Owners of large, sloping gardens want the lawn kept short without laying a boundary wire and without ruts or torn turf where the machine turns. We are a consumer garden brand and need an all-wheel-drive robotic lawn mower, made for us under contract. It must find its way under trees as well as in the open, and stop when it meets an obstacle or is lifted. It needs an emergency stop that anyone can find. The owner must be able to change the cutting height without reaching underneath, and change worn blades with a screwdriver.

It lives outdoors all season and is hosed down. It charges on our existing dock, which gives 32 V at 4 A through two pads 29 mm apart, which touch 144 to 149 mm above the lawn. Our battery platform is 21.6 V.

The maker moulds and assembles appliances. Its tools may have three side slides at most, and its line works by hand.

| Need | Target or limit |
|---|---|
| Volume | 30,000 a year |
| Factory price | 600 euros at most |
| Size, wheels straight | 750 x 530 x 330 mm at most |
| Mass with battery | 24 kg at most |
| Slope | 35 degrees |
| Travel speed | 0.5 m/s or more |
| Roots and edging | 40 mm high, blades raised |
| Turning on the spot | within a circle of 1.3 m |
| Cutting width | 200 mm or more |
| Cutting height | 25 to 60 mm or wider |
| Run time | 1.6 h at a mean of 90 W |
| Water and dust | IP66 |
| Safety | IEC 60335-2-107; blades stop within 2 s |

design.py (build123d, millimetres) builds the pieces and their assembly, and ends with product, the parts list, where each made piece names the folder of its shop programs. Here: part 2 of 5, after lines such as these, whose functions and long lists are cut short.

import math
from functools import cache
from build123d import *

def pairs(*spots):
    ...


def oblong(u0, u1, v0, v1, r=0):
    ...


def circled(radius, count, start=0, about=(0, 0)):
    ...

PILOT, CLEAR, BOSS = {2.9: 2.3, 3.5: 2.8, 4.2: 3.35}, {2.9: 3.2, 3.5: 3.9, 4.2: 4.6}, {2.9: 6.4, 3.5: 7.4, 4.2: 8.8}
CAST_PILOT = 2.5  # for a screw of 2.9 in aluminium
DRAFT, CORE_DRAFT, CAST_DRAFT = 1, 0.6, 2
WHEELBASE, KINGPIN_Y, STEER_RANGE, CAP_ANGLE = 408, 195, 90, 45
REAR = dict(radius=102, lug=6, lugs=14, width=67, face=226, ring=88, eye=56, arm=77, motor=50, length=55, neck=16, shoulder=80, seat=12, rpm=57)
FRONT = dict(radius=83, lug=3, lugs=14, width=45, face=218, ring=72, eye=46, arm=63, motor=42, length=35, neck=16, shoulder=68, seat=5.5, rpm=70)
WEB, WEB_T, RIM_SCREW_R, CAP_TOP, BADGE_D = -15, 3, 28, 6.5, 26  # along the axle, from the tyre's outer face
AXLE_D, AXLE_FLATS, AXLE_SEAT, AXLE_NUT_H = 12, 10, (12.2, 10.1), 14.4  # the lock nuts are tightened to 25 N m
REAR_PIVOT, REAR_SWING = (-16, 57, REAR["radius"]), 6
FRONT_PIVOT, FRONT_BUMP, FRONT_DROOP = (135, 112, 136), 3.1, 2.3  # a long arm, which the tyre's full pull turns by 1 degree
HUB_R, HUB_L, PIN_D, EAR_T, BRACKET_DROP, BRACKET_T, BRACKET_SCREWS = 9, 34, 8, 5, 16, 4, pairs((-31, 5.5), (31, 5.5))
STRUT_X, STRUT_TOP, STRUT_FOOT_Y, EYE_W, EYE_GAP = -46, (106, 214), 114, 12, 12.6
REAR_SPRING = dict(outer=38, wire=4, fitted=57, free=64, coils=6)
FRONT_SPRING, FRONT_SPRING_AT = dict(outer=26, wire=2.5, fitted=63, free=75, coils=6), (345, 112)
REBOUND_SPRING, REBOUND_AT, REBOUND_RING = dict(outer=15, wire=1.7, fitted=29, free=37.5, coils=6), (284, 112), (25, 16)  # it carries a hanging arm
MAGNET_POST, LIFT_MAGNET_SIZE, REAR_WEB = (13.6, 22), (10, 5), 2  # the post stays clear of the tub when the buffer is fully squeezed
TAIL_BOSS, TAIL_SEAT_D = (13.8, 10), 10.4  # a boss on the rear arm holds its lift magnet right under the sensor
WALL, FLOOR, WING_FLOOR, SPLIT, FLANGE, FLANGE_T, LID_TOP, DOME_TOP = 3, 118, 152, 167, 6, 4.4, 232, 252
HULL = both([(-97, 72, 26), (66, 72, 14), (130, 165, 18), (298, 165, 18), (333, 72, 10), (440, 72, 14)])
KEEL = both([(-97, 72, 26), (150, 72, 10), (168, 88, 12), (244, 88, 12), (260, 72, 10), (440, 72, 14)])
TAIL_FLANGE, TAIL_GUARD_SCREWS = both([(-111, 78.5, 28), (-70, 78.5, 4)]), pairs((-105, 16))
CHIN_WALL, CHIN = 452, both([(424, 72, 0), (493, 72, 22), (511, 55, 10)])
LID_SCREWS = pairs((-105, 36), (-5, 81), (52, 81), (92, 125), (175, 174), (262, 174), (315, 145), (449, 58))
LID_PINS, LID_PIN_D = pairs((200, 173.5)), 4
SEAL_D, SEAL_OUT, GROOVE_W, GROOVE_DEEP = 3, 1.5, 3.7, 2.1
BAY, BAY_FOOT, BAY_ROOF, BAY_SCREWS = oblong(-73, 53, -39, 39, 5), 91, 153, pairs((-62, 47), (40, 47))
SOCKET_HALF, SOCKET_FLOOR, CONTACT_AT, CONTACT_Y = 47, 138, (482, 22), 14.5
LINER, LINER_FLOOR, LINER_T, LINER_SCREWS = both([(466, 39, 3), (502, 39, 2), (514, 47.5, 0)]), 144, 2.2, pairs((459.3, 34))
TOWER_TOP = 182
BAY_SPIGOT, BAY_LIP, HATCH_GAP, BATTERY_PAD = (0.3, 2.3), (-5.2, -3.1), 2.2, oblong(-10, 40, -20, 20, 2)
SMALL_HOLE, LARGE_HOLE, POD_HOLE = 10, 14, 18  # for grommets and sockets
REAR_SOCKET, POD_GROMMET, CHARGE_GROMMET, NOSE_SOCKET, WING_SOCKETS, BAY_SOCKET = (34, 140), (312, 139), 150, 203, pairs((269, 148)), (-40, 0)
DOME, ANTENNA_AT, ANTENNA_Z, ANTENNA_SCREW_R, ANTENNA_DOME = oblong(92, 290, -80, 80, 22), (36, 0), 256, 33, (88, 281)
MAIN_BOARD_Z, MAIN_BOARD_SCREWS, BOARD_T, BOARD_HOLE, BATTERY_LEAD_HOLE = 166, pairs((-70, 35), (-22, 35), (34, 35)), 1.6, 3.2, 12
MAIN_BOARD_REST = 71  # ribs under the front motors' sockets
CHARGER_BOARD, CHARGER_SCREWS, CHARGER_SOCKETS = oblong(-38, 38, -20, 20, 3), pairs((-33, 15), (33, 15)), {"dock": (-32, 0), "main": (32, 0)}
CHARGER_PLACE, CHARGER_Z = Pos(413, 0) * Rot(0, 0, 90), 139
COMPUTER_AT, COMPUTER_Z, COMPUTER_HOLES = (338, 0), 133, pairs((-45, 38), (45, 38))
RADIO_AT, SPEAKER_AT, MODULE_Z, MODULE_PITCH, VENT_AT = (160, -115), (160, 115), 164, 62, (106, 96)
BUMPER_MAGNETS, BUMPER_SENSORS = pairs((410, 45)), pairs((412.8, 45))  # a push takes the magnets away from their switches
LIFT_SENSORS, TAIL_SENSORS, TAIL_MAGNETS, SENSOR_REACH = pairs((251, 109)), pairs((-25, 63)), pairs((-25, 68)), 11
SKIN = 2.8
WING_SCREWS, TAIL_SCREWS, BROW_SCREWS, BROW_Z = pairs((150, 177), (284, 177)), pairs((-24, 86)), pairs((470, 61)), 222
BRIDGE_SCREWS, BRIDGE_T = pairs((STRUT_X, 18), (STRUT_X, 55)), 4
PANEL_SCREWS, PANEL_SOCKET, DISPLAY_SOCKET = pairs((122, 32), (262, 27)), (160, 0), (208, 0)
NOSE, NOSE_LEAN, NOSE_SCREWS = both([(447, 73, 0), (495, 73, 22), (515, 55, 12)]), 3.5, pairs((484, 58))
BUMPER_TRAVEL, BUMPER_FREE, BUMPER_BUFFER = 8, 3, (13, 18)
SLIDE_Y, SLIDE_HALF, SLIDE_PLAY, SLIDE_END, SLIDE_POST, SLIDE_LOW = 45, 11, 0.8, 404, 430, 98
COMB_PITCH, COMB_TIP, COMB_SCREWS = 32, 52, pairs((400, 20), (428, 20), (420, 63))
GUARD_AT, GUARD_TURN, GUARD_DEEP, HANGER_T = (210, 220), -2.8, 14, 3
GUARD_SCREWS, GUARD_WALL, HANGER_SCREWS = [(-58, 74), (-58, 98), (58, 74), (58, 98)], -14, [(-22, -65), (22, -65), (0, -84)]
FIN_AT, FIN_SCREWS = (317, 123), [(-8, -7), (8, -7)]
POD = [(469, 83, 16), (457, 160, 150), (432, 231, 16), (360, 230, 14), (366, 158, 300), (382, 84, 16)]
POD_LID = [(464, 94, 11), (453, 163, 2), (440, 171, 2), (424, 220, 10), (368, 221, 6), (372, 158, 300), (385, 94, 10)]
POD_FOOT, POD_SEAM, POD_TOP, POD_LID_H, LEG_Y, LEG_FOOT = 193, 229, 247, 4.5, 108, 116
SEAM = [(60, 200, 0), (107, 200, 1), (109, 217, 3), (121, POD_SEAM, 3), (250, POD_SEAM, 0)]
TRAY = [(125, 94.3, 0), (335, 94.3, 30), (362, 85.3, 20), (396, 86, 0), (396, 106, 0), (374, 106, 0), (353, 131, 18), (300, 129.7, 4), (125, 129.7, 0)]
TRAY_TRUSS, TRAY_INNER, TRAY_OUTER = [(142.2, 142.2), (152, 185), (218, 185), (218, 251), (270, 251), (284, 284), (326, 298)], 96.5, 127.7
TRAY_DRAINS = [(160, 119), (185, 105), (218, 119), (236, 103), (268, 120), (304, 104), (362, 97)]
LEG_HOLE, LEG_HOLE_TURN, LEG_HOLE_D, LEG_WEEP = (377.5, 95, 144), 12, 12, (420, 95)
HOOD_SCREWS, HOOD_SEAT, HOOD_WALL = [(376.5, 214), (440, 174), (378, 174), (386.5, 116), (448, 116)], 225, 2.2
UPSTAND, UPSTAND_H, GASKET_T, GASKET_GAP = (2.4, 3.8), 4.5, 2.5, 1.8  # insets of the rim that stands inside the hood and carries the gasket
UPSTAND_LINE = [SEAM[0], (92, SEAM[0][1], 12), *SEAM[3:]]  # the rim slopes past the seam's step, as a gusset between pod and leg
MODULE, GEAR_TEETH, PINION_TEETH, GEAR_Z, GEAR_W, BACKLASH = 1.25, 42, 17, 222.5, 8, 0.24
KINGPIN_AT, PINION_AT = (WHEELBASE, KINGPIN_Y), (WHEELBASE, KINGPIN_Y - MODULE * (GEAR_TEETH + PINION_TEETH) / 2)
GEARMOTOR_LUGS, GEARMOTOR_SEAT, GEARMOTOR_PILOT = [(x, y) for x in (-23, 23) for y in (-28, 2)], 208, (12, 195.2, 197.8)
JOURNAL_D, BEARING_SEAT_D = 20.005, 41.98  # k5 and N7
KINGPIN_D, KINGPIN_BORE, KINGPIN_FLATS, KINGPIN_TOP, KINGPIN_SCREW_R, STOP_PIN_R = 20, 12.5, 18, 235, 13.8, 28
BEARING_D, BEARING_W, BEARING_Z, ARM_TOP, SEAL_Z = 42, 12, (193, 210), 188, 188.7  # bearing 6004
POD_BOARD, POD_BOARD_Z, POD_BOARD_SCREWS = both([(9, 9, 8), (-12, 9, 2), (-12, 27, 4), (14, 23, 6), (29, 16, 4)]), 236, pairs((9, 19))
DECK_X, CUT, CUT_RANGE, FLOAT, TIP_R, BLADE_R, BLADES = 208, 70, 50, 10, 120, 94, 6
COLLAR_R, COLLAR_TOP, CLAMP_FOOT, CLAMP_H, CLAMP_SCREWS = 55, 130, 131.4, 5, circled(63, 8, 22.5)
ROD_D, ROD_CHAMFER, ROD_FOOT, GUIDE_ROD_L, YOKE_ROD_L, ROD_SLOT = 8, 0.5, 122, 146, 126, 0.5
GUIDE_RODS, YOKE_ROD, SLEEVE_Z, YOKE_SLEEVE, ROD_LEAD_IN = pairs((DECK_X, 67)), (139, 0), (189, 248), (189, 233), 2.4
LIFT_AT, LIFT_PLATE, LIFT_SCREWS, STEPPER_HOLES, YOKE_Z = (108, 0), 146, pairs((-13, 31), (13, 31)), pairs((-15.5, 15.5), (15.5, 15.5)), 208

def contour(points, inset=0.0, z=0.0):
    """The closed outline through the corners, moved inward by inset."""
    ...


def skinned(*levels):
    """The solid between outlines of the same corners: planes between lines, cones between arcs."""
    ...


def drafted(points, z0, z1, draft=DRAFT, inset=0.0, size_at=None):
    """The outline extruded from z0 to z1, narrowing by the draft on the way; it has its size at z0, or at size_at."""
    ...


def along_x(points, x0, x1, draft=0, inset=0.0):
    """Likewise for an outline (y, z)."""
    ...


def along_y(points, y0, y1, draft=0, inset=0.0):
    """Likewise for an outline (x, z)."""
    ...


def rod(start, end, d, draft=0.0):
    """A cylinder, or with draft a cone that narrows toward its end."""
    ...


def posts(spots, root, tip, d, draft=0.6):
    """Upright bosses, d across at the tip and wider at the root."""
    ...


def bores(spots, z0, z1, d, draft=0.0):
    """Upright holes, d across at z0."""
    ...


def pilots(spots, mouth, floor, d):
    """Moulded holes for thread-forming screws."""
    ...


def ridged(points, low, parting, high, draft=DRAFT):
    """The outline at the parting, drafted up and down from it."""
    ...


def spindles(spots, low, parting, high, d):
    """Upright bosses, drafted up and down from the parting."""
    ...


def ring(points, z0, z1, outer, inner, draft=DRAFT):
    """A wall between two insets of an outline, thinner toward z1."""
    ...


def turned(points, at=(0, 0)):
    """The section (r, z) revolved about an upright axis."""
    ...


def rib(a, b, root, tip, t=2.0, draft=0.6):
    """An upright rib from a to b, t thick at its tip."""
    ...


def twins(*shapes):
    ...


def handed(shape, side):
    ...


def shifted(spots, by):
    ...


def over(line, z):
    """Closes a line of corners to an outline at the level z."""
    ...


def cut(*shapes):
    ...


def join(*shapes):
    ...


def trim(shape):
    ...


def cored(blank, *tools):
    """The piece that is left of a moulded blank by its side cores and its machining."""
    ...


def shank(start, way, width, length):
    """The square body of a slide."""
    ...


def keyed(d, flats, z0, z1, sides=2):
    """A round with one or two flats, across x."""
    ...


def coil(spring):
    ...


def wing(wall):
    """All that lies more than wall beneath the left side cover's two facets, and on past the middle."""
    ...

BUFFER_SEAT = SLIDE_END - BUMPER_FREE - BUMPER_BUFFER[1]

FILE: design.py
@cache
def guard_hanger_blank():
    low, foot, end = WING_FLOOR - WALL, 60, 67
    with BuildPart() as hanger:
        # Its plate narrows past the front arm, and a driver passes it to the shell's screws
        half = [(8, -90, 8), (45, -86, 8), (52, -60, 10), (52, -31, 4), (end + 2, -28, 4), (end + 2, GUARD_WALL, 0)]
        add(drafted(half + [(-x, y, r) for x, y, r in half[::-1]], WING_FLOOR, low, inset=0.6))
        wall = along_x([(GUARD_WALL + 0.9, WING_FLOOR), (GUARD_WALL, foot), (GUARD_WALL - 2.6, foot), (GUARD_WALL - 3.5, WING_FLOOR)], -end - 2, end + 2)
        end_shape = [(-81, foot), (-81, 76), (-42, 112), (-32, WING_FLOOR), (GUARD_WALL, WING_FLOOR), (GUARD_WALL, foot)]
        ends = [rib((x, -80), (x, GUARD_WALL - 1), WING_FLOOR, foot, 2) & along_x(end_shape, x - 5, x + 5) for x in (-end, end)]  # against fingers
        outline = [(-end - 1.8, WING_FLOOR), (-end - 0.8, foot), (end + 0.8, foot), (end + 1.8, WING_FLOOR)]
        join(wall.fuse(*ends) & along_y(outline, -90, 0))
        for x in (-38, 0, 38):
            gusset = [(-78, WING_FLOOR), (-78, 143), (-45, 125), (GUARD_WALL - 1, foot + 2), (GUARD_WALL - 1, WING_FLOOR)]
            join(rib((x, -77), (x, GUARD_WALL - 2), low, foot + 1, 1.6) & along_x(gusset, x - 5, x + 5))
        cut(bores(HANGER_SCREWS, low, WING_FLOOR, CLEAR[4.2]))
    return hanger.part


def guard_hanger_cores():
    return {"+Y": [rod((x, GUARD_WALL, z), (x, 30, z), 10, -DRAFT).fuse(rod((x, GUARD_WALL - 6, z), (x, GUARD_WALL, z), CLEAR[3.5])) for x, z in GUARD_SCREWS]}


def make_guard_hanger():
    return cored(guard_hanger_blank(), guard_hanger_cores())


def make_finger_guard():
    block = oblong(-14, 14, -14, 14, 4)
    with BuildPart() as guard:
        add(drafted(block, LEG_FOOT, 68, 0.6))
        cut(drafted(block, LEG_FOOT - WALL, 68, -0.6, 3))
        join(rib((-12, 0), (12, 0), LEG_FOOT - WALL, 68, 2.4), drafted(oblong(-12, 12, -1.2, 1.2), 68, 46, 0.8))
        cut(bores(FIN_SCREWS, LEG_FOOT - WALL, LEG_FOOT, CLEAR[2.9]))
    return guard.part


# ---------------------------------------------------------------- Chassis

def guard_place(side):
    """The left guard's frame; the right one is the same piece, turned round."""
    return Pos(GUARD_AT[0], side * GUARD_AT[1], 0) * Rot(0, 0, side * GUARD_TURN + 90 * (1 - side))


REAR_BRACKET_SCREWS = pairs(*shifted(BRACKET_SCREWS, REAR_PIVOT))
FRONT_BRACKET_SCREWS = pairs(*shifted([(v, u) for u, v in BRACKET_SCREWS], FRONT_PIVOT))
HANGER_SPOTS = pairs(*[tuple((guard_place(1) * Pos(x, y)).position)[:2] for x, y in HANGER_SCREWS])
CHARGER_SPOTS = [tuple((CHARGER_PLACE * Pos(x, y)).position)[:2] for x, y in CHARGER_SCREWS]
COLLAR_SCREWS = shifted(CLAMP_SCREWS, (DECK_X, 0))
MODULE_SCREWS = [(x + s * MODULE_PITCH / 2, y) for x, y in (RADIO_AT, SPEAKER_AT) for s in (1, -1)]
SENSOR_SCREWS = [(x, y - math.copysign(SENSOR_REACH, y)) for x, y in BUMPER_SENSORS] + shifted(TAIL_SENSORS, (SENSOR_REACH, 0))
WING_SENSOR_SCREWS, REBOUND_FOOT = shifted(LIFT_SENSORS, (-SENSOR_REACH, 0)), FRONT_PIVOT[2] - REBOUND_SPRING["fitted"]
CONTACT_SCREWS, ANTENNA_SCREWS = pairs(CONTACT_AT), circled(ANTENNA_SCREW_R, 4, 45, ANTENNA_AT)
RODS, SENSOR_H, TURRET_ROOF = GUIDE_RODS + [YOKE_ROD], 10, SLEEVE_Z[1] + FLOAT


def guide_rod_seats(mouth, floor, d):
    """A round seat for the left rod and a slot for the right one, so that the deck sets their distance."""
    x, y = GUIDE_RODS[1]
    slot = oblong(x - d / 2, x + d / 2, y - d / 2 - ROD_SLOT, y + d / 2 + ROD_SLOT, d / 2 - 0.5)
    return bores(GUIDE_RODS[:1], mouth, floor, d, CORE_DRAFT) + [drafted(slot, mouth, floor, CORE_DRAFT)]


@cache
def chassis_tub_blank():
    inside, wing_inside, ear = FLOOR + WALL, WING_FLOOR + WALL, SPLIT - FLANGE_T
    with BuildPart() as chin:  # the open part under the nose, with the charging socket
        add(drafted(CHIN, SPLIT, FLOOR + 4))
        inner, back = drafted(CHIN, FLOOR + 4, SPLIT, CORE_DRAFT, 3.2), CHIN_WALL + SKIN
        cut(drafted(oblong(420, CHIN_WALL, -80, 80), FLOOR, SPLIT, CORE_DRAFT, size_at=SPLIT) & inner,
            drafted(oblong(420, 520, -80, 80), FLOOR, SOCKET_FLOOR - WALL) & inner)
        cut(twins(drafted(oblong(back, 520, SOCKET_HALF + 2.4, 80), SPLIT, SOCKET_FLOOR, CORE_DRAFT) & drafted(CHIN, SPLIT, SOCKET_FLOOR, inset=SKIN)))
        cut(drafted(oblong(back, 520, -SOCKET_HALF, SOCKET_HALF), SPLIT, SOCKET_FLOOR, CORE_DRAFT))
        join(posts(NOSE_SCREWS, SOCKET_FLOOR - 1, SPLIT, BOSS[3.5]), posts(CONTACT_SCREWS + LINER_SCREWS, SOCKET_FLOOR - 1, SOCKET_FLOOR - 11, BOSS[2.9]))
        cut(pilots(NOSE_SCREWS, SPLIT, SPLIT - 12, 3.5), bores(NOSE_SCREWS, SOCKET_FLOOR - WALL, SPLIT - 14, 3.8, CORE_DRAFT))
        cut(pilots(CONTACT_SCREWS + LINER_SCREWS, SOCKET_FLOOR, SOCKET_FLOOR - 9.5, 2.9), bores(BROW_SCREWS, SOCKET_FLOOR - WALL, SOCKET_FLOOR, 10))
    with BuildPart() as tub:
        add(drafted(HULL, SPLIT, WING_FLOOR))
        join(drafted(KEEL, SPLIT, FLOOR), drafted(HULL, SPLIT, ear, inset=-FLANGE), drafted(TAIL_FLANGE, SPLIT, ear), chin.part)
        join(bores(LID_SCREWS, SPLIT, SPLIT - 13, 8.4, 0.6), bores(LID_PINS, SPLIT, ear, 9, DRAFT))
        r = LID_PIN_D / 2
        join([turned([(0, SPLIT), (r, SPLIT), (r - 0.15, SPLIT + 11), (0.8, SPLIT + 15), (0, SPLIT + 15)], spot) for spot in LID_PINS])
        # Towers of the front springs, each on two ribs
        x, y = FRONT_SPRING_AT
        join(twins(drafted([(x - 30, y + 18), (x + 23, y + 21, 20), (x + 19, y - 38), (x - 11, y - 38)], SPLIT, ear)))
        join(twins(rib((x - 32, y + 8), (x - 10, y + 14.5), ear, WING_FLOOR + 2, 2.4), rib((x + 14, y - 41), (x + 15, y - 24), ear, WING_FLOOR + 2, 2.4)))
        join(posts(pairs(FRONT_SPRING_AT), SPLIT, TOWER_TOP + WALL, 33.6, DRAFT))
        cut(bores(pairs(FRONT_SPRING_AT), ear, TOWER_TOP, 29, DRAFT))
        join(posts(pairs(FRONT_SPRING_AT), TOWER_TOP, TOWER_TOP - 14, 19))
        cut(bores(pairs(FRONT_SPRING_AT), TOWER_TOP - 14, TOWER_TOP, 13.9, CORE_DRAFT))
        cut(drafted(HULL, SPLIT, wing_inside, inset=WALL), drafted(KEEL, SPLIT, inside, inset=WALL))
        cut(ring(HULL, SPLIT, SPLIT - GROOVE_DEEP, -SEAL_OUT - GROOVE_W / 2, GROOVE_W / 2 - SEAL_OUT))
        # Battery bay, open below
        join(drafted(BAY, inside, BAY_ROOF + WALL, inset=-WALL, size_at=FLOOR), drafted(BAY, FLOOR, BAY_FOOT, inset=-WALL))
        join(posts(BAY_SCREWS, FLOOR, BAY_FOOT, BOSS[3.5]), [rib((x, y), (x, y - math.copysign(6.5, y)), FLOOR, BAY_FOOT + 1) for x, y in BAY_SCREWS])
        cut(drafted(BAY, BAY_FOOT, BAY_ROOF, 0.6, size_at=FLOOR), pilots(BAY_SCREWS, BAY_FOOT, BAY_FOOT + 12, 3.5),
            bores(BAY_SCREWS, inside, BAY_FOOT + 14, 3.6, CORE_DRAFT), bores([BAY_SOCKET], BAY_ROOF, BAY_ROOF + WALL, LARGE_HOLE))
        # Collar of the deck's bellows, and stiffening ribs
        join(posts([(DECK_X, 0)], inside, COLLAR_TOP, 2 * COLLAR_R + 7, DRAFT),
             [rib((x, -69.5), (x, 69.5), inside, inside + 8, 1.8) for x in (78, 278, 338, 388)])
        cut(bores([(DECK_X, 0)], FLOOR, COLLAR_TOP, 2 * COLLAR_R + 0.6, DRAFT), bores([VENT_AT], WING_FLOOR, wing_inside, 12),
            bores([SPEAKER_AT] + circled(7, 6, 30, SPEAKER_AT) + circled(14, 12, 0, SPEAKER_AT), WING_FLOOR, wing_inside, 4))
        # Posts of the rebound springs, hanging from a cross of ribs
        x, y = REBOUND_AT
        join(posts(pairs(REBOUND_AT), WING_FLOOR, REBOUND_FOOT, 9.4), posts(pairs(REBOUND_AT), wing_inside, wing_inside + 10, 10.4),
             twins(rib((x, 71), (x, 163.4), wing_inside, wing_inside + 10, 1.8), rib((x - 20, y), (x + 32.4, y), wing_inside, wing_inside + 10, 1.8)))
        cut(pilots(pairs(REBOUND_AT), REBOUND_FOOT, REBOUND_FOOT + 16, 4.2), bores(pairs(REBOUND_AT), wing_inside + 10, REBOUND_FOOT + 18.5, 5.4, CORE_DRAFT),
            bores(WING_SOCKETS, WING_FLOOR, wing_inside, SMALL_HOLE))
        # The seats of the bumper's buffers, between its end stops
        end, x, foot = SLIDE_END - BUMPER_TRAVEL, BUFFER_SEAT - 1.25, FLOOR - 17
        join(twins(*[rib((x - 14, SLIDE_Y + v), (stop, SLIDE_Y + v), FLOOR, foot) for v, stop in ((-9, end), (0, x), (9, end))],
                   rib((x, SLIDE_Y - 9), (x, SLIDE_Y + 9), FLOOR, foot, 2.3)))
        # Blind bosses for the screws that come from below
        for spots, floor, d, deep in ((REAR_BRACKET_SCREWS, FLOOR, 4.2, 13), (FRONT_BRACKET_SCREWS + HANGER_SPOTS, WING_FLOOR, 4.2, 14),
                                      (COMB_SCREWS, FLOOR, 3.5, 11)):
            join(posts(spots, floor + WALL, floor + deep + 2, BOSS[d]))
            cut(pilots(spots, floor, floor + deep, d))
        # Bosses for what stands inside
        for spots, floor, top, d, deep in (
                (MAIN_BOARD_SCREWS, BAY_ROOF + WALL, MAIN_BOARD_Z, 2.9, 10), (shifted(COMPUTER_HOLES, COMPUTER_AT), inside, COMPUTER_Z, 2.9, 12),
                (MODULE_SCREWS, wing_inside, MODULE_Z, 2.9, 9), (CHARGER_SPOTS, inside, CHARGER_Z, 2.9, 15),
                (shifted(LIFT_SCREWS, LIFT_AT), inside, LIFT_PLATE, 3.5, 24), (COLLAR_SCREWS, inside, CLAMP_FOOT, 2.9, 10),
                (SENSOR_SCREWS, inside, inside + SENSOR_H - 1.5, 2.9, 9), (WING_SENSOR_SCREWS, wing_inside, wing_inside + SENSOR_H - 1.5, 2.9, 9)):
            join(posts(spots, floor, top, BOSS[d]))
            cut(pilots(spots, top, top - deep, d))
        join(twins(rib((MAIN_BOARD_REST, 50), (MAIN_BOARD_REST, 69.5), inside, MAIN_BOARD_Z, 1.8)), posts(RODS, inside, ROD_FOOT + 16, 13.6))
        cut(bores([YOKE_ROD], ROD_FOOT + 16, ROD_FOOT, ROD_D + 0.38, CORE_DRAFT), guide_rod_seats(ROD_FOOT + 16, ROD_FOOT, ROD_D + 0.38),
            pilots(LID_SCREWS, SPLIT, SPLIT - 13, 3.5), bores(TAIL_GUARD_SCREWS, ear, SPLIT, CLEAR[3.5], -CORE_DRAFT))
    return tub.part


def chassis_tub_cores():
    left = [rod((x, 66, z), (x, 200, z), d, -0.5) for (x, z), d in ((REAR_SOCKET, LARGE_HOLE), (POD_GROMMET, POD_HOLE))]
    return {"+Y": left, "-Y": [s.mirror(Plane.XZ) for s in left], "+X": [rod((434, 0, CHARGE_GROMMET), (540, 0, CHARGE_GROMMET), SMALL_HOLE, -0.5)]}


def make_chassis_tub():
    return cored(chassis_tub_blank(), chassis_tub_cores())


def lid_body(wall):
    with BuildPart() as body:
        add(drafted(HULL, SPLIT, LID_TOP - wall, inset=wall))
        trim(wing(11 + wall))
        trim(wing(11 + wall).mirror(Plane.XZ))
        join(drafted(DOME, LID_TOP - 12 - wall, DOME_TOP - wall, 2, inset=wall, size_at=LID_TOP) & drafted(HULL, SPLIT, 260, inset=wall + 0.5))
        join(rod((*ANTENNA_AT, ANTENNA_DOME[1] - wall), (*ANTENNA_AT, LID_TOP - 6), ANTENNA_DOME[0] - 2 * wall, -2))
        join(posts(GUIDE_RODS, LID_TOP - 6, TURRET_ROOF + WALL - wall, 28 - 1.9 * wall))  # the deck's guides rise into these
    return body.part

@cache
def chassis_lid_blank():
    yoke_rod_top, guide_rod_top = ROD_FOOT + YOKE_ROD_L, ROD_FOOT + GUIDE_ROD_L
    with BuildPart() as room:
        add(lid_body(WALL))
        cut(posts(BRIDGE_SCREWS, LID_TOP, LID_TOP - 15, BOSS[4.2]), posts(ANTENNA_SCREWS, ANTENNA_DOME[1], ANTENNA_Z + BOARD_T, BOSS[2.9]),
            posts([YOKE_ROD], DOME_TOP, yoke_rod_top - 8, 14.6))
        cut([rib((x, -72), (x, 72), LID_TOP, LID_TOP - 15, 1.8) for x in (STRUT_X, 320, 380)])
    with BuildPart() as lid:
        add(lid_body(0))
        join(drafted(TAIL_FLANGE, SPLIT, SPLIT + WALL), posts(GUIDE_RODS, TURRET_ROOF + 1, guide_rod_top + WALL, 13.6))
        join(drafted(HULL, SPLIT, SPLIT + WALL, inset=-FLANGE), bores(LID_SCREWS + LID_PINS, SPLIT, SPLIT + WALL, 9, 2),
             [drafted(oblong(x - 6, x + 6, y - 8 * (y > 0) - 5.5 * (y < 0), y + 5.5 * (y > 0) + 8 * (y < 0), 4), SPLIT, SPLIT + WALL) for x, y in WING_SCREWS])
        cut(room.part)
        cut(bores(LID_SCREWS + WING_SCREWS + TAIL_GUARD_SCREWS, SPLIT, SPLIT + WALL, CLEAR[3.5]), bores(PANEL_SCREWS, DOME_TOP - WALL, DOME_TOP, CLEAR[3.5]),
            bores([PANEL_SOCKET], DOME_TOP - WALL, DOME_TOP, 19))
        cut(pilots(BRIDGE_SCREWS, LID_TOP, LID_TOP - 13, 4.2), pilots(ANTENNA_SCREWS, ANTENNA_Z + BOARD_T, ANTENNA_DOME[1] - WALL, 2.9),
            bores([YOKE_ROD], yoke_rod_top - 8, yoke_rod_top + 0.3, ROD_D + 0.25, CORE_DRAFT), guide_rod_seats(TURRET_ROOF, guide_rod_top + 0.3, ROD_D + 0.25))
        mouth = ROD_D + 0.25 + 2 * ROD_LEAD_IN  # these funnels gather the three rods, once the tub's two pins have found the lid
        cut(bores([YOKE_ROD], yoke_rod_top - 8, yoke_rod_top - 5, mouth, 45), bores(GUIDE_RODS, TURRET_ROOF, TURRET_ROOF + 3, mouth, 45))
        (x, y), r = LID_PINS[1], LID_PIN_D / 2 + 0.15
        cut(bores(LID_PINS[:1], SPLIT, SPLIT + WALL, 2 * r), drafted(oblong(x - r, x + r, y - r - 0.6, y + r + 0.6, r - 0.3), SPLIT, SPLIT + WALL, 0))
    return lid.part


def chassis_lid_cores():
    return {"+X": [rod((433, 0, NOSE_SOCKET), (480, 0, NOSE_SOCKET), SMALL_HOLE, -0.5)]}


def make_chassis_lid():
    return cored(chassis_lid_blank(), chassis_lid_cores())


def foam_ring(path):
    with BuildPart() as cord:
        with BuildSketch(Plane(path[0] @ 0, z_dir=path[0] % 0)):
            Circle(SEAL_D / 2)
        sweep(path=Wire(path))
    return cord.part


def make_seal_cord():
    return foam_ring(contour(HULL, -SEAL_OUT, SPLIT - GROOVE_DEEP + SEAL_D / 2))


def make_battery_seal():
    """Lies in the cover's channel, where the bay's rim presses on it."""
    return foam_ring(contour(BAY, (BAY_SPIGOT[0] + BAY_LIP[1]) / 2, BAY_FOOT - HATCH_GAP + SEAL_D / 2))


def make_battery_cover():
    """Its screws draw it up to their bosses; the pack stands on its ribs."""
    top, (outer, inner), tip = BAY_FOOT - HATCH_GAP, BAY_SPIGOT, BAY_FOOT + 4
    with BuildPart() as cover:
        add(drafted(BAY, top, top - WALL, 3, BAY_LIP[0]))
        join(ring(BAY, top, BAY_FOOT, *BAY_LIP), spindles(BAY_SCREWS, top - WALL, top, BAY_FOOT, 9))
        join(skinned(contour(BAY, outer, top), contour(BAY, outer + 0.1, tip - 2), contour(BAY, outer + 1.1, tip)).cut(drafted(BAY, top, tip, -DRAFT, inner)))
        join(twins(rib((BAY[0][0] + 1.5, 18), (BAY[1][0] - 1.5, 18), top, BAY_FOOT, 1.8)))
        cut(bores(BAY_SCREWS, top - WALL, BAY_FOOT, CLEAR[3.5], -CORE_DRAFT), ring(BAY, BAY_FOOT + 1, top, BAY_LIP[1] - 0.05, outer - 0.3))
    return cover.part


# ---------------------------------------------------------------- Suspension

BUSH_D, BUSH_L = 10, 10  # flanged plain bush 8 x 10 x 10
PIVOT_GRIP, STRUT_GRIP, PIN_END, PIN_GROOVE = HUB_L + 2 + 2 * EAR_T + 0.4, EYE_GAP + 2 * EAR_T + 0.4, 3.5, (7, 0.94)


@cache
def pivot_bracket_casting():
    """About its pin, which lies along x."""
    low, gap = BRACKET_DROP - BRACKET_T, HUB_L / 2 + 1.1
    with BuildPart() as bracket:
        foot, land = oblong(-37, 37, -11, 11, 4), BRACKET_DROP - 1.5
        add([drafted(foot, BRACKET_DROP, land, 0), drafted(foot, land, low, 3)])
        for s in (1, -1):
            ear = along_y([(s * (gap - 0.1), low), (s * (gap + 0.5), -HUB_R), (s * (gap + EAR_T - 0.4), -HUB_R), (s * (gap + EAR_T + 0.2), low)], -12, 12)
            join(ear & along_x([(-10, low), (-8.6, -HUB_R, 8), (8.6, -HUB_R, 8), (10, low)], -30, 30))
    return bracket.part


def make_pivot_bracket():
    return cored(pivot_bracket_casting(), bores(BRACKET_SCREWS, 0, BRACKET_DROP, CLEAR[4.2]), rod((-30, 0, 0), (30, 0, 0), PIN_D))


def pin(grip):
    """Headed, with a groove for an E-clip DIN 6799 7."""
    r, end, groove, wide = PIN_D / 2 - 0.02, -grip - PIN_END, PIN_GROOVE[0] / 2, PIN_GROOVE[1]
    with BuildPart() as part:
        with BuildSketch(Plane.XZ):
            add(Face(Wire(contour([(0, 2.5), (6.5, 2.5, 0.8), (6.5, 0), (r, 0), (r, -grip), (groove, -grip), (groove, -grip - wide), (r, -grip - wide),
                                   (r, end + 0.7), (r - 0.7, end), (0, end)]))))
        revolve(axis=Axis.Z)
    return part.part


def make_pivot_pin():
    return pin(PIVOT_GRIP)


def make_strut_pin():
    return pin(STRUT_GRIP)


# The rear arm lies about its pivot (along x) and the axle (along y), and is the same piece on both sides
ARM_HUB = (REAR_PIVOT[0] - HUB_L / 2, REAR_PIVOT[0] + HUB_L / 2)
ARM_END = REAR["face"] + WEB - REAR["shoulder"] - REAR_PIVOT[1]
ARM_MAGNET, ARM_MAGNET_Z = (TAIL_MAGNETS[0][0], TAIL_MAGNETS[0][1] - REAR_PIVOT[1]), TAIL_BOSS[1] - LIFT_MAGNET_SIZE[1]
ARM_EYE, NUT_SEAT = STRUT_FOOT_Y - REAR_PIVOT[1], oblong(-14.5, 14.5, ARM_END - REAR["seat"] - 9, ARM_END - REAR["seat"], 3.5)


@cache
def rear_arm_blank():
    x0, x1, inner, outer, nut = *ARM_HUB, EYE_GAP / 2, EYE_GAP / 2 + EAR_T, ARM_END - REAR["seat"]
    window = [(15, 27, 2.5), (15, nut - 18, 6), (22.5, nut - 11, 4), (22.5, nut - 0.3, 2.5)]  # wide enough for a spanner on the axle's nut
    plan = [(x0, 0), (x1, 0), (x1, 14, 4), (19.5, 27, 6), (19.5, nut - 20, 6), (27, nut - 13, 8), (27, nut + 5, 6), (9, nut + 9), (-9, nut + 9),
            (-27, nut + 5, 6), (-27, ARM_EYE - 14, 2),
            (STRUT_X + outer, ARM_EYE - 14, 3), (STRUT_X + outer, ARM_EYE + 9, 1),
            (STRUT_X + inner, ARM_EYE + 9, 1), (STRUT_X + inner, ARM_EYE - 13, 2), (STRUT_X - inner, ARM_EYE - 13, 2), (STRUT_X - inner, ARM_EYE + 9, 1),
            (STRUT_X - outer, ARM_EYE + 9, 1), (STRUT_X - outer, 33, 6), (x0, 14, 4)]
    with BuildPart() as half:
        add(drafted(plan, 0, HUB_R - 1, CAST_DRAFT))
        cut(drafted([(x0 + 4, 12, 2), (x1 - 4, 12, 2), (x1 - 4, 16, 3), (6, 23, 1.2), (-19, 23, 3), (-19, nut - 18, 1.2), (-23.5, nut - 16, 1.2),
                     (-24, ARM_EYE - 18, 2),
                     (STRUT_X - inner - 1, ARM_EYE - 18, 2), (STRUT_X - inner - 1, 35, 2), (x0 + 4, 16, 3)], HUB_R, REAR_WEB, 4))
        cut(drafted(window + [(-x, y, r) for x, y, r in window[::-1]], 0, HUB_R, -3))
        join(posts([ARM_MAGNET], 0, TAIL_BOSS[1], TAIL_BOSS[0], CAST_DRAFT))
        join(rod((x0 - 0.4, 0, 0), (x1 + 0.4, 0, 0), 2 * HUB_R) & drafted(oblong(x0 - 0.4, x1 + 0.4, -20, 20), 0, 12, CAST_DRAFT))
        join(rod((0, ARM_END - 30, 0), (0, ARM_END + 5, 0), 23) & drafted(oblong(-20, 20, nut - 0.6, ARM_END + 0.6), 0, 14, CAST_DRAFT))
        cut(bores([ARM_MAGNET], ARM_MAGNET_Z, TAIL_BOSS[1], TAIL_SEAT_D, -CAST_DRAFT), bores([ARM_MAGNET], ARM_MAGNET_Z, REAR_WEB, 6, 4))
    with BuildPart() as arm:
        add(half.part)
        join(half.part.mirror(Plane.XY))
    return arm.part


def rear_arm_cores():
    (x0, x1), y = ARM_HUB, ARM_END
    cores = {}
    for name, x, s in (("-X", x0, -1), ("+X", x1, 1)):
        cores[name] = [rod((x, 0, 0), (x - s * HUB_L / 2, 0, 0), BUSH_D - 0.6, 2).fuse(shank((x, 0, 0), (s, 0, 0), 2 * HUB_R + 2, 60))]
    cores["+Y"] = [rod((0, y, 0), (0, y - REAR["seat"] - 2, 0), AXLE_FLATS - 0.6, 2).fuse(shank((0, y, 0), (0, 1, 0), 26, 40))]
    return cores


def make_rear_arm():
    holes = [rod((ARM_HUB[0], 0, 0), (ARM_HUB[1], 0, 0), BUSH_D), rod((STRUT_X - 15, ARM_EYE, 0), (STRUT_X + 15, ARM_EYE, 0), PIN_D),
             axle_hole(ARM_END - REAR["seat"] - 2, ARM_END, 0)]
    return cored(rear_arm_blank(), rear_arm_cores(), holes, drafted(NUT_SEAT, -15, 15, 0))


def axle_hole(y0, y1, z):
    """Takes the hub motor's axle, 12 mm with flats of 10."""
    return Pos(0, 0, z) * Rot(-90, 0, 0) * keyed(*AXLE_SEAT, y0, y1)


@cache
def strut_bridge_casting():
    (y, z), top, inner = STRUT_TOP, LID_TOP + 15, EYE_GAP / 2
    side = [(90, top, 8), (y + 14, z + 3, 10), (y + 4, z - 13, 10), (y - 11, z - 7, 8), (74, LID_TOP, 3)]
    side += [(-p[0], *p[1:]) for p in side[::-1]]
    with BuildPart() as bridge:
        for s in (1, -1):
            rail = ridged(oblong(STRUT_X + s * (inner - 0.12), STRUT_X + s * (inner + EAR_T + 0.35), -125, 125), z - 14, LID_TOP, top, DRAFT)
            join(rail & along_x(side, STRUT_X - 20, STRUT_X + 20))
        join(drafted(oblong(STRUT_X - inner - 2, STRUT_X + inner + 2, -71, 71), LID_TOP, LID_TOP + BRIDGE_T, 3))
        join([rib((STRUT_X - inner - 2, v), (STRUT_X + inner + 2, v), LID_TOP, top - 1, 2.2, 2.5) for v in (-70, -36, 0, 36, 70)])
        web = drafted(oblong(STRUT_X - inner - 2, STRUT_X + inner + 2, 82, y - 2), LID_TOP, LID_TOP - WALL, 3)  # ribbed, over the eye
        below_edge = along_x(side, STRUT_X - 20, STRUT_X + 20, 0, 0.8)
        ribs = [rib((STRUT_X - inner - 1, v), (STRUT_X + inner + 1, v), LID_TOP, top, 1.3, 1.5) & below_edge for v in (y - 17, y - 12.8, y - 8.6, y - 4.4)]
        join(twins(web, *ribs))
        join(twins(drafted(oblong(STRUT_X + inner + 2, TAIL_SCREWS[0][0] + 6, 80, 92, 2), LID_TOP, LID_TOP + BRIDGE_T, 3)))
    return bridge.part


def make_strut_bridge():
    y, z = STRUT_TOP
    return cored(strut_bridge_casting(), bores(BRIDGE_SCREWS, LID_TOP, LID_TOP + BRIDGE_T, CLEAR[4.2]),
                 bores(TAIL_SCREWS, LID_TOP, LID_TOP + BRIDGE_T, CLEAR[3.5]), twins(rod((STRUT_X - 15, y, z), (STRUT_X + 15, y, z), PIN_D)))


def make_rear_spring():
    return coil(REAR_SPRING)


def make_front_spring():
    return coil(FRONT_SPRING)


def make_rebound_spring():
    return coil(REBOUND_SPRING)


def make_magnet_post():
    """Stands on a front swing arm and holds a magnet up to the sensor behind the tub's floor."""
    (d, high), (seat, deep) = MAGNET_POST, LIFT_MAGNET_SIZE
    with BuildPart() as post:
        with BuildSketch(Plane.XZ):
            Polygon((PILOT[2.9] / 2, 0), (3.6, 0), (3.8, high - 12), (d / 2 - 0.1, high - deep - 2), (d / 2, high), (seat / 2 + 0.15, high),
                    (seat / 2 + 0.1, high - deep), (3.6, high - deep), (1.5, high - 11), (PILOT[2.9] / 2 - 0.08, 9), align=None)
        revolve(axis=Axis.Z)
    return post.part


BUFFER_FOOT = 138
BUMP_SEAT = BUFFER_FOOT - (FRONT_SPRING_AT[0] - FRONT_PIVOT[0] + 5) * math.sin(math.radians(FRONT_BUMP))
REBOUND_TOP = LEG_FOOT - (REBOUND_AT[0] - FRONT_PIVOT[0] + REBOUND_RING[0] / 2) * math.sin(math.radians(FRONT_DROOP))
SEAT_TOP, SHOULDER_Z = BEARING_Z[1] + BEARING_W, (BEARING_Z[0] + BEARING_W, BEARING_Z[1])
FIN_SPOTS, GEARMOTOR_SPOTS = shifted(FIN_SCREWS, FIN_AT), shifted(GEARMOTOR_LUGS, PINION_AT)


def under_seam(rise=0.0, line=SEAM):
    return along_x(over(line, 90), 340, 490, 0, -rise)


@cache
def front_carrier_blank():
    """Swing arm, leg and the pod's lower case in one casting."""
    (px, py, pz), king, floor, (pilot, sunk, pad) = FRONT_PIVOT, [KINGPIN_AT], POD_FOOT + WALL, GEARMOTOR_PILOT
    with BuildPart() as case:
        add(drafted(POD, LEG_FOOT, POD_SEAM, CORE_DRAFT, size_at=POD_SEAM) & under_seam())
        join(drafted(POD, POD_FOOT, POD_TOP, CORE_DRAFT, UPSTAND[0], POD_SEAM) & under_seam(UPSTAND_H, UPSTAND_LINE))
        cut(along_x([(LEG_Y - 1.4, LEG_FOOT - 1), (LEG_Y, POD_FOOT), (250, POD_FOOT), (250, LEG_FOOT - 1)], 340, 490))
        fillet([e for e in case.edges() if abs(e.center().Z - POD_FOOT) < 0.01 and e.center().Y > LEG_Y + 5], 3)
        join(along_x([(LEG_Y - 1, POD_FOOT + 1), (LEG_Y - 1, POD_FOOT - 4), (LEG_Y + 4, POD_FOOT + 1)], 340, 490) & drafted(POD, POD_FOOT + 1, POD_FOOT - 5, 20, 4))
    with BuildPart() as room:
        add(drafted(POD, POD_SEAM + UPSTAND_H + 1, LEG_FOOT + WALL, 0.55, UPSTAND[1]))
        cut(along_x([(LEG_Y - 4.6, LEG_FOOT), (LEG_Y - WALL, floor, 4), (250, floor), (250, LEG_FOOT)], 340, 490))
        cut(posts(king, POD_FOOT, SEAT_TOP, BEARING_D + 6.4, 1.2), posts(HOOD_SCREWS, POD_FOOT, HOOD_SEAT, 11.4, 1.5),
            posts(GEARMOTOR_SPOTS, POD_FOOT, GEARMOTOR_SEAT, 6.4, CAST_DRAFT), posts([PINION_AT], POD_FOOT, pad, pilot + 5, CAST_DRAFT))
        cut([rib(king[0], end, POD_FOOT, floor + 12, 2.2, 2.5) for end in ((350, KINGPIN_Y + 4), (460, KINGPIN_Y + 8), (WHEELBASE, 240))],
            [rib(HOOD_SCREWS[k], wall, POD_FOOT, HOOD_SEAT - 4, 8, 1) for k, wall in ((1, (452, 178.2)), (3, (374, 113.3)))])
    pockets = [list(dict.fromkeys([(a, TRAY_INNER, 3), (c, TRAY_INNER, 3), (d, TRAY_OUTER, 3), (b, TRAY_OUTER, 3)]))
               for (a, b), (c, d) in zip(TRAY_TRUSS, TRAY_TRUSS[1:])]
    pockets.append([(TRAY_TRUSS[-1][0], TRAY_INNER, 3), (335.3, TRAY_INNER, 20), (362.3, 87.5, 18), (394, 88, 0), (394, 102, 0), (374, 102, 1), (352, 129, 16),
                    (TRAY_TRUSS[-1][1], TRAY_OUTER, 3)])
    with BuildPart() as tray_room:
        add([drafted(pocket, pz + HUB_R + 1, LEG_FOOT + WALL, CAST_DRAFT, 1, pz) for pocket in pockets])
        cut(along_y([(px, LEG_FOOT), (px, LEG_FOOT + 11.3), (px + 16, LEG_FOOT + WALL, 4), (px + 20, LEG_FOOT + WALL), (px + 20, LEG_FOOT)], 70, 140))
        cut(posts([FRONT_SPRING_AT], LEG_FOOT, BUMP_SEAT, 19.4, CAST_DRAFT), posts(FIN_SPOTS, LEG_FOOT, LEG_FOOT + 9, 6.4, CAST_DRAFT))
    with BuildPart() as tray:
        add(drafted(TRAY, LEG_FOOT, pz + HUB_R + 1))
        trim(along_y([(px - HUB_R - 0.2, pz + HUB_R, 9), (px + 6, pz + HUB_R, 5), (px + 15, pz), (400, pz), (400, LEG_FOOT), (px + 15, LEG_FOOT, 6),
                      (px - HUB_R + 0.3, pz - 7.5, 8)], 70, 140))
        cut(tray_room.part)
        join(posts([REBOUND_AT], LEG_FOOT, pz + WALL, 22, CAST_DRAFT))
        cut(bores([REBOUND_AT], LEG_FOOT, pz, 18.4, CAST_DRAFT), bores([REBOUND_AT], pz, pz + WALL, 12, 4), bores(TRAY_DRAINS, LEG_FOOT, LEG_FOOT + 5, 5, 4),
            bores([FRONT_SPRING_AT], LEG_FOOT, BUMP_SEAT - WALL, 14.4, 3.5))
    with BuildPart() as carrier:
        add(case.part)
        join(tray.part, posts(king, POD_FOOT + 1, SEAL_Z, BEARING_D + 5.4, CAST_DRAFT))
        cut(room.part, bores(HOOD_SCREWS, POD_FOOT, HOOD_SEAT - WALL, 9.4, 2))
        cut(bores(king, SEAL_Z, SHOULDER_Z[0] - 0.4, BEARING_D - 0.6, 1.2), bores(king, SEAT_TOP, SHOULDER_Z[1] + 0.4, BEARING_D - 0.6, 1.2),
            bores(king, POD_FOOT, SEAT_TOP, 38.2, CAST_DRAFT), bores([PINION_AT], pad, sunk + 0.4, pilot - 1, 4))
        join(posts([circled(STOP_PIN_R, 1, angle, KINGPIN_AT)[0] for angle in (21, 159)], POD_FOOT + 1, ARM_TOP + 1, 5.4, 4))  # hard stops of the steering
    return carrier.part


def front_carrier_cores():
    px, py, pz = FRONT_PIVOT
    vents = [along_x([(v, 199), (v + 2.4, 199), (v - 3.6, 210), (v - 6, 210)], 450, 500) for v in (123, 128.5, 134, 139.5)]
    vents += [along_x([(v, w), (v + 3.5 * s, w), (v + 3.5 * s, w + 1.4 * t), (v + 1.4 * s, w + 1.4 * t), (v + 1.4 * s, w + 4 * t), (v, w + 4 * t)], 450, 500)
              for v, s in ((112, 1), (147, -1)) for w, t in ((199, 1), (210, -1))]
    face = drafted(POD, POD_SEAM, POD_FOOT, 0, 0.6)
    cores = {"+X": [v.cut(face) for v in vents]}
    for name, s, far in (("+Y", 1, 150), ("-Y", -1, 50)):
        end = (px, py + s * HUB_L / 2, pz)
        cores[name] = [rod(end, (px, py, pz), BUSH_D - 0.6, 2).fuse(rod(end, (px, end[1] + s * far, pz), 2 * HUB_R + 2, -0.6))]
    return cores


def leg_hole_place(side):
    """Its z points out of the leg's rear wall, and its x up."""
    (x, y, z), turn = LEG_HOLE, math.radians(LEG_HOLE_TURN)
    return Location(Plane((x, side * y, z), x_dir=(0, 0, 1), z_dir=(-math.cos(turn), -side * math.sin(turn), 0)))


def make_front_carrier(side=1):
    (px, py, pz), r, (low, high), (pilot, sunk, pad) = FRONT_PIVOT, BEARING_SEAT_D / 2, SHOULDER_Z, GEARMOTOR_PILOT
    seats = [turned([(0, mouth), (r + 0.5, mouth), (r, mouth + way * 0.5), (r, floor), (0, floor)], KINGPIN_AT)
             for mouth, floor, way in ((SEAL_Z, low, 1), (SEAT_TOP, high, -1))]
    holes = [rod((px, py - 20, pz), (px, py + 20, pz), BUSH_D), *seats, *bores(HOOD_SCREWS, HOOD_SEAT - WALL, HOOD_SEAT, CLEAR[3.5]),
             *bores(GEARMOTOR_SPOTS, GEARMOTOR_SEAT, GEARMOTOR_SEAT - 8.5, CAST_PILOT), *bores(FIN_SPOTS, LEG_FOOT, LEG_FOOT + 10.5, CAST_PILOT),
             *bores([PINION_AT], pad, sunk, pilot), *bores(LIFT_SENSORS[:1], LEG_FOOT, LEG_FOOT + WALL, CLEAR[2.9]),
             *bores([LEG_WEEP], LEG_FOOT, LEG_FOOT + WALL, 2),
             leg_hole_place(1) * rod((0, 0, 3), (0, 0, -12), LEG_HOLE_D)]
    return handed(cored(front_carrier_blank(), front_carrier_cores(), holes), side)


def make_front_carrier_left():
    return make_front_carrier(1)


def make_front_carrier_right():
    return make_front_carrier(-1)


# ---------------------------------------------------------------- Steering pods

LIGHT_ZONE = [(372, 200), (372, 250), (470, 250), (470, 183), (440, 174), (430, 200)]
LIGHT_TONGUE = oblong(WHEELBASE - 13, WHEELBASE + 7, 221.3, 223.3, 0.8)
POD_BOARD_SPOTS = [(WHEELBASE + v, KINGPIN_Y + u) for u, v in POD_BOARD_SCREWS]


def make_pod_hood(side=1):
    roof = POD_TOP - 2.5
    with BuildPart() as room:
        add(drafted(POD, 195, roof, CORE_DRAFT, HOOD_WALL, POD_SEAM))
        cut(posts(HOOD_SCREWS, POD_TOP, HOOD_SEAT, BOSS[3.5]), posts(POD_BOARD_SPOTS, POD_TOP, POD_BOARD_Z + BOARD_T, BOSS[2.9]))
        cut([rib((WHEELBASE + u, KINGPIN_Y - 11), (WHEELBASE + u, KINGPIN_Y - 4), POD_TOP, roof - 4.5, 1.6) for u in (-5.6, 5.6)])  # hold the slip ring's head
    with BuildPart() as hood:
        add(drafted(POD, 195, POD_TOP, CORE_DRAFT, size_at=POD_SEAM))
        fillet(hood.faces().sort_by(Axis.Z)[-1].edges(), 2)
        cut(along_x(over(SEAM, 90), 340, 490, 0, -GASKET_GAP).cut(drafted(POD, 190, 250, 0, 3)))
        cut(room.part)
        cut(pilots(HOOD_SCREWS, HOOD_SEAT, roof - 1, 3.5), pilots(POD_BOARD_SPOTS, POD_BOARD_Z, roof + 0.3, 2.9),
            drafted(LIGHT_TONGUE, POD_TOP, roof, inset=-0.2))
        cut([ring(POD_LID, POD_TOP, POD_TOP - 0.5, -k - 1, -k, 10) & drafted(LIGHT_ZONE, POD_TOP, 240) for k in (3.8, 5.6)])  # fine steps round the light
    return handed(hood.part, side)


def make_pod_hood_left():
    return make_pod_hood(1)


def make_pod_hood_right():
    return make_pod_hood(-1)


def make_pod_gasket(side=1):
    """A ring of foam strip, stretched round the carrier's upstand."""
    with BuildPart() as gasket:
        add(ring(POD, 195, 235, 0.15, UPSTAND[0] - 0.25, 0))
        trim(under_seam(GASKET_T))
        cut(under_seam())
    return handed(gasket.part, side)


def make_pod_gasket_left():
    return make_pod_gasket(1)


def make_pod_gasket_right():
    return make_pod_gasket(-1)


def make_pod_lid(side=1):
    crown = [(457, 97, 8), (447, 160, 2), (438.5, 169, 2), (423, 218.5, 9), (371, 219.5, 5), (378, 158, 300), (391, 97, 7)]
    with BuildPart() as lid:
        add(skinned(contour(POD_LID, 0, POD_TOP), contour(POD_LID, 0.1, POD_TOP + 2.5), contour(crown, 0, POD_TOP + POD_LID_H)))
        cut(drafted(crown, POD_TOP, POD_TOP + 2, 30, 1))
    return handed(lid.part, side)


def make_pod_lid_left():
    return make_pod_lid(1)


def make_pod_lid_right():
    return make_pod_lid(-1)


def make_light_guide(side=1):
    with BuildPart() as guide:
        add(ring(POD_LID, POD_TOP, POD_TOP + 3.6, -3.3, -0.2, 3))
        trim(drafted(LIGHT_ZONE, POD_TOP, 255, 3))
        join(drafted(LIGHT_TONGUE, POD_TOP, POD_BOARD_Z + BOARD_T + 2.5))  # reaches down to the lamps
    return handed(guide.part, side)


def make_light_guide_left():
    return make_light_guide(1)


def make_light_guide_right():
    return make_light_guide(-1)


KINGPIN_FLANGE, KINGPIN_COLLAR, KINGPIN_PILOT, FLATS_FOOT = (35, BEARING_Z[0] - 0.5), 23.4, (16, ARM_TOP - 2), SEAT_TOP - 0.3
KINGPIN_SCREWS, CIRCLIP_Z, CIRCLIP_GROOVE = circled(KINGPIN_SCREW_R, 4, 45), GEAR_Z + GEAR_W, (19, 1.3)  # DIN 471, 20 x 1.2


def make_kingpin():
    r, bore, (flange, shoulder), (pilot, foot) = JOURNAL_D / 2, KINGPIN_BORE / 2, KINGPIN_FLANGE, KINGPIN_PILOT
    groove, clip_top = CIRCLIP_GROOVE[0] / 2, CIRCLIP_Z + CIRCLIP_GROOVE[1]
    with BuildPart() as kingpin:
        with BuildSketch(Plane.XZ):
            Polygon((bore, foot), (pilot / 2 - 0.43, foot), (pilot / 2 - 0.03, foot + 0.4), (pilot / 2 - 0.03, ARM_TOP), (flange / 2, ARM_TOP),
                    (flange / 2, shoulder - 0.5), (flange / 2 - 0.5, shoulder), (KINGPIN_COLLAR / 2, shoulder), (KINGPIN_COLLAR / 2, BEARING_Z[0]),
                    (r, BEARING_Z[0]), (r, CIRCLIP_Z), (groove, CIRCLIP_Z), (groove, clip_top), (r, clip_top),
                    (r, KINGPIN_TOP - 0.5), (r - 0.5, KINGPIN_TOP), (bore, KINGPIN_TOP), align=None)
        revolve(axis=Axis.Z)
        cut([drafted(oblong(s * KINGPIN_FLATS / 2, s * 20, -20, 20), FLATS_FOOT, KINGPIN_TOP, 0) for s in (1, -1)], bores(KINGPIN_SCREWS, ARM_TOP, shoulder, 4))
    return kingpin.part


SPACER = (24.8, 21, BEARING_Z[1] - BEARING_Z[0] - BEARING_W)  # between the inner rings


def make_bearing_spacer():
    with BuildPart() as spacer:
        with BuildSketch():
            Circle(SPACER[0] / 2)
            Circle(SPACER[1] / 2, mode=Mode.SUBTRACT)
        extrude(amount=SPACER[2])
    return spacer.part


def gear_face(teeth):
    """Involute teeth of 20 degrees; each of the pair gives half the backlash."""
    pitch, angle = MODULE * teeth / 2, math.radians(20)
    base, root, tip = pitch * math.cos(angle), pitch - 1.25 * MODULE, pitch + MODULE
    involute = lambda a: math.tan(a) - a
    half = lambda r: (math.pi * MODULE / 2 - BACKLASH / 2) / (2 * pitch) + involute(angle) - involute(math.acos(min(base / r, 1)))
    radii, edges = [root, (max(base, root) + pitch) / 2 + 0.25, tip], []
    radii[0] = max(base, root)
    for k in range(teeth):
        at = lambda r, a: Vector(r * math.cos(a + 2 * math.pi * k / teeth), r * math.sin(a + 2 * math.pi * k / teeth))
        up, down = ([at(r, s * half(r)) for r in radii] for s in (-1, 1))
        gap_end, deep = 2 * math.pi / teeth - half(root), root < base
        corners = [down[0]] + [at(root, half(root))] * deep + [at(root, gap_end)] + [at(base, gap_end)] * deep
        edges += [Edge.make_three_point_arc(*up), Edge.make_line(up[2], down[2]), Edge.make_three_point_arc(*down[::-1]),
                  *map(Edge.make_line, corners, corners[1:])]
    return Face(Wire(edges))


GEAR_BORE, PINION_BORE = (KINGPIN_D + 0.06, KINGPIN_FLATS + 0.08), (8.1, 7.1)
PINION_TOP = GEAR_Z + GEAR_W + 0.3


def make_steering_gear():
    with BuildPart() as gear:
        with BuildSketch():
            add(gear_face(GEAR_TEETH))
        extrude(amount=GEAR_W - 0.3)
        join(rod((0, 0, SEAT_TOP - GEAR_Z), (0, 0, GEAR_W), 25))  # the hub stands between the bearing's inner ring and the circlip
        cut(keyed(*GEAR_BORE, -GEAR_W, GEAR_W))
    return gear.part


def make_steering_pinion():
    with BuildPart() as pinion:
        with BuildSketch():
            add(gear_face(PINION_TEETH))
        extrude(amount=GEAR_W + 0.5)
        cut(keyed(*PINION_BORE, 0, GEAR_W + 0.5, 1))
    return pinion.part


ARM_SEAT = FRONT["face"] + WEB - FRONT["shoulder"] - KINGPIN_Y  # where the axle's shoulder bears
LEAD_Z, CLIP_AT, CLIP_Z = ARM_TOP - 8.5, (8, -20.5), ARM_TOP - 7  # the motor's lead runs under the arm's roof


@cache
def steering_arm_blank():
    """About the kingpin's axis; a cranked channel that opens toward the wheel."""
    y, z = ARM_SEAT, FRONT["radius"]
    plan = [(-24, 24, 23), (24, 24, 23), (24, -16, 40), (16, -80, 0), (-16, -80, 0), (-24, -16, 40)]
    with BuildPart() as room:
        add(drafted(plan, 50, ARM_TOP - 4, 1.2, 3.6, size_at=ARM_TOP))
        trim(along_x([(40, ARM_TOP - 4), (-35, ARM_TOP - 4, 10), (y + 1.3, 134, 22), (y - 0.1, 50), (40, 50)], -40, 40))
    with BuildPart() as arm:
        add(drafted(plan, 60, ARM_TOP, size_at=ARM_TOP))
        trim(along_x([(40, ARM_TOP), (-37.5, ARM_TOP, 14), (y - 3.8, 135, 26), (y - 6.4, z - 16), (y + 6, z - 16, 3), (y + 13, z + 4, 6), (y + 14, 130, 14),
                      (-27, ARM_TOP - 13, 8), (40, ARM_TOP - 13)], -40, 40))
        cut(room.part)
        join(posts([(0, -STOP_PIN_R)], ARM_TOP - 1, POD_FOOT - 1, 5.4, 4))  # meets the pod's hard stops
        join(posts([CLIP_AT], ARM_TOP - 1, CLIP_Z, BOSS[2.9], CAST_DRAFT))
    return arm.part


def steering_arm_cores():
    """The seats of the axle's nut and shoulder."""
    y, z = ARM_SEAT - FRONT["seat"], FRONT["radius"]
    return {"-Y": [rod((0, y, z), (0, y - 2, z), 25, -CAST_DRAFT).fuse(shank((0, y - 2, z), (0, -1, 0), 26, 50))],
            "+Y": [rod((0, ARM_SEAT, z), (0, y, z), AXLE_FLATS - 0.4, 4).fuse(rod((0, ARM_SEAT, z), (0, ARM_SEAT + 2, z), 18, -DRAFT),
                    shank((0, ARM_SEAT + 2, z), (0, 1, 0), 19, 130))]}

def make_steering_arm():
    holes = [*bores(KINGPIN_SCREWS, ARM_TOP - 6, ARM_TOP, 4.5), *bores([(0, 0)], ARM_TOP - 6, ARM_TOP, KINGPIN_PILOT[0]),
             axle_hole(ARM_SEAT - 8, ARM_SEAT + 2, FRONT["radius"]), *bores([CLIP_AT], CLIP_Z, ARM_TOP, CAST_PILOT)]
    return cored(steering_arm_blank(), steering_arm_cores(), holes)


# ---------------------------------------------------------------- Wheels: the axle is z, outward, from the tyre's outer face

TREAD, RIM_SCREWS = 4, circled(RIM_SCREW_R, 4, 45)


def drum_r(wheel):
    return wheel["radius"] - wheel["lug"] - TREAD


def ring_screws(wheel):
    return circled(wheel["ring"] - 12, 4, 45)


def drum(wheel):
    r, w = drum_r(wheel), wheel["width"]
    return [(r - 0.8, 0), (r, -w / 2), (r - 0.8, -w)]


def tyre(wheel):
    r, w, base, high = wheel["radius"], wheel["width"], wheel["radius"] - wheel["lug"], wheel["lug"]
    with BuildPart() as tread:
        with BuildSketch(Plane.XZ):
            add(Face(Wire(contour(drum(wheel) + [(base - 1.2, -w, 1.5), (base, -w / 2), (base - 1.2, 0, 1.5)]))))
        revolve(axis=Axis.Z)
        lugs, foot = [], 3.6 + 0.55 * (high + 2.2)
        for row, (end, way) in enumerate(((0, 1), (-w, -1))):  # two rows, half a pitch apart
            lug = drafted([(base - 2.2, -foot), (r, -3.6, 1.2), (r, 3.6, 1.2), (base - 2.2, foot)], -w / 2, end - way * 1.6, 1.2)
            lug &= along_y([(base - 5, -w / 2), (r + 1, -w / 2), (r + 1, end - way * 4), (base - 1.6, end - way * 1.7), (base - 5, end - way * 1.7)], -12, 12)
            lugs += [lug.rotate(Axis.Z, (k + row / 2) * 360 / wheel["lugs"]) for k in range(wheel["lugs"])]
        join(lugs)
    return tread.part


def rim(wheel):
    r, w, sleeve = drum_r(wheel), wheel["width"], wheel["motor"] + 1
    with BuildPart() as part:
        with BuildSketch(Plane.XZ):
            Polygon(*drum(wheel), (r - 3.2, -w), (r - 3.9, WEB), (sleeve + 2.9, WEB), (sleeve + 2.5, WEB - 24), (sleeve + 0.4, WEB - 24), (sleeve, WEB),
                    (10.1, WEB), (10.2, WEB + WEB_T), (r - 3.1, WEB + WEB_T), (r - 2.9, 0), align=None)
        revolve(axis=Axis.Z)
        web_shape = [(sleeve, WEB + 1), (sleeve, WEB - 22), (r - 12, WEB - 22), (r - 2, 4 - w), (r - 2, WEB + 1)]
        web = rib((sleeve + 1.5, 0), (r - 2.5, 0), WEB, 4 - w, 1.5) & along_y(web_shape, -5, 5)
        join([web.rotate(Axis.Z, 30 * k) for k in range(12)])
        cut(bores(RIM_SCREWS, WEB, WEB + WEB_T, 4.5), bores(ring_screws(wheel), WEB, WEB + WEB_T, CLEAR[2.9]))
    return part.part


def cap_arms(wheel):
    """The long raised arm, and the shorter, wider one across it."""
    r, k = wheel["arm"], wheel["ring"] / REAR["ring"]
    long = [(r, 12 * k, 3), (0, 23 * k, 120), (-r, 12 * k, 3), (-r, -12 * k, 3), (0, -23 * k, 120), (r, -12 * k, 3)]
    wide = [(16 * k, r - 2, 3), (-16 * k, r - 2, 3), (-24 * k, 0, 120), (-16 * k, 2 - r, 3), (16 * k, 2 - r, 3), (24 * k, 0, 120)]
    return long, wide


CAP_FOOT = -7


def wheel_ring(wheel):
    r, eye, long, wide = wheel["ring"], wheel["eye"], *cap_arms(wheel)
    with BuildPart() as part:
        with BuildSketch(Plane.XZ):
            Polygon((r, WEB + WEB_T), (r - 0.3, -0.5), (r - 4, 1), (eye + 10, 1), (eye, -4), (eye - 0.2, WEB + WEB_T), (eye + 2.2, WEB + WEB_T),
                    (eye + 2.4, -5.6), (eye + 10.5, -1.5), (r - 4.5, -1.5), (r - 2.6, -2.3), (r - 2.4, WEB + WEB_T), align=None)
        revolve(axis=Axis.Z)
        join(posts(ring_screws(wheel), -1, WEB + WEB_T, BOSS[2.9]))
        cut(pilots(ring_screws(wheel), WEB + WEB_T, -2, 2.9), [drafted(arm, CAP_FOOT - 0.3, 3, -DRAFT, -0.3) for arm in (long, wide)])
    return part.part


def wheel_cap(wheel):
    long, wide, t = *cap_arms(wheel), 2.2

    def body(wall):
        arms = [skinned(contour(arm, wall, CAP_FOOT), contour(arm, wall + 0.3, top - 3 - wall / 2), contour(arm, wall / 2 + 3, top - wall))
                for arm, top in ((long, CAP_TOP), (wide, CAP_TOP - 2.6))]
        slopes = turned([(0, CAP_FOOT), (wheel["ring"], CAP_FOOT), (wheel["ring"], CAP_TOP - 4.2 - wall), (0, CAP_TOP + 2.4 - wall)])
        return (arms[0].fuse(arms[1]) & slopes).fuse(rod((0, 0, CAP_FOOT), (0, 0, -2 - wall), 2 * (wheel["eye"] - 1 - wall), 8))

    with BuildPart() as cap:
        add(body(0))
        cut(body(t))
        join(rod((0, 0, CAP_TOP - 1), (0, 0, WEB + WEB_T + 1), BADGE_D + 4.6, DRAFT))
        cut(rod((0, 0, CAP_TOP), (0, 0, WEB + WEB_T + 4), BADGE_D, 0.6), bores([(0, 0)], WEB, 0, 5.5))
        sunk = Pos(0, 0, -0.7) * turned([(0, CAP_TOP + 6), (wheel["ring"], CAP_TOP + 6), (wheel["ring"], CAP_TOP - 4.2), (0, CAP_TOP + 2.4)])
        slots = [wheel["arm"] * s for s in (0.75, -0.75)]
        cut([drafted(oblong(x - 8, x + 8, -2.2, 2.2, 1.2), CAP_TOP + 1, CAP_TOP + 1.5 - 6.6 * abs(x) / wheel["ring"] - 0.2, 3) & sunk for x in slots])
    return cap.part


def make_rear_tyre():
    return tyre(REAR)


def make_front_tyre():
    return tyre(FRONT)


def make_rear_rim():
    return rim(REAR)


def make_front_rim():
    return rim(FRONT)


def make_rear_ring():
    return wheel_ring(REAR)


def make_front_ring():
    return wheel_ring(FRONT)


def make_rear_cap():
    return wheel_cap(REAR)


def make_front_cap():
    return wheel_cap(FRONT)


def make_hub_plug():
    """Soft, and held by its bead."""
    r = BADGE_D / 2
    with BuildPart() as plug:
        with BuildSketch(Plane.XZ):
            Polygon((0, 0), (r - 0.5, 0), (r - 0.1, -0.5), (r - 0.05, -4), (r + 0.2, -5.5), (r - 0.6, -8), (r - 1.8, -8), (r - 2, -2), (0, -2), align=None)
        revolve(axis=Axis.Z)
    return plug.part
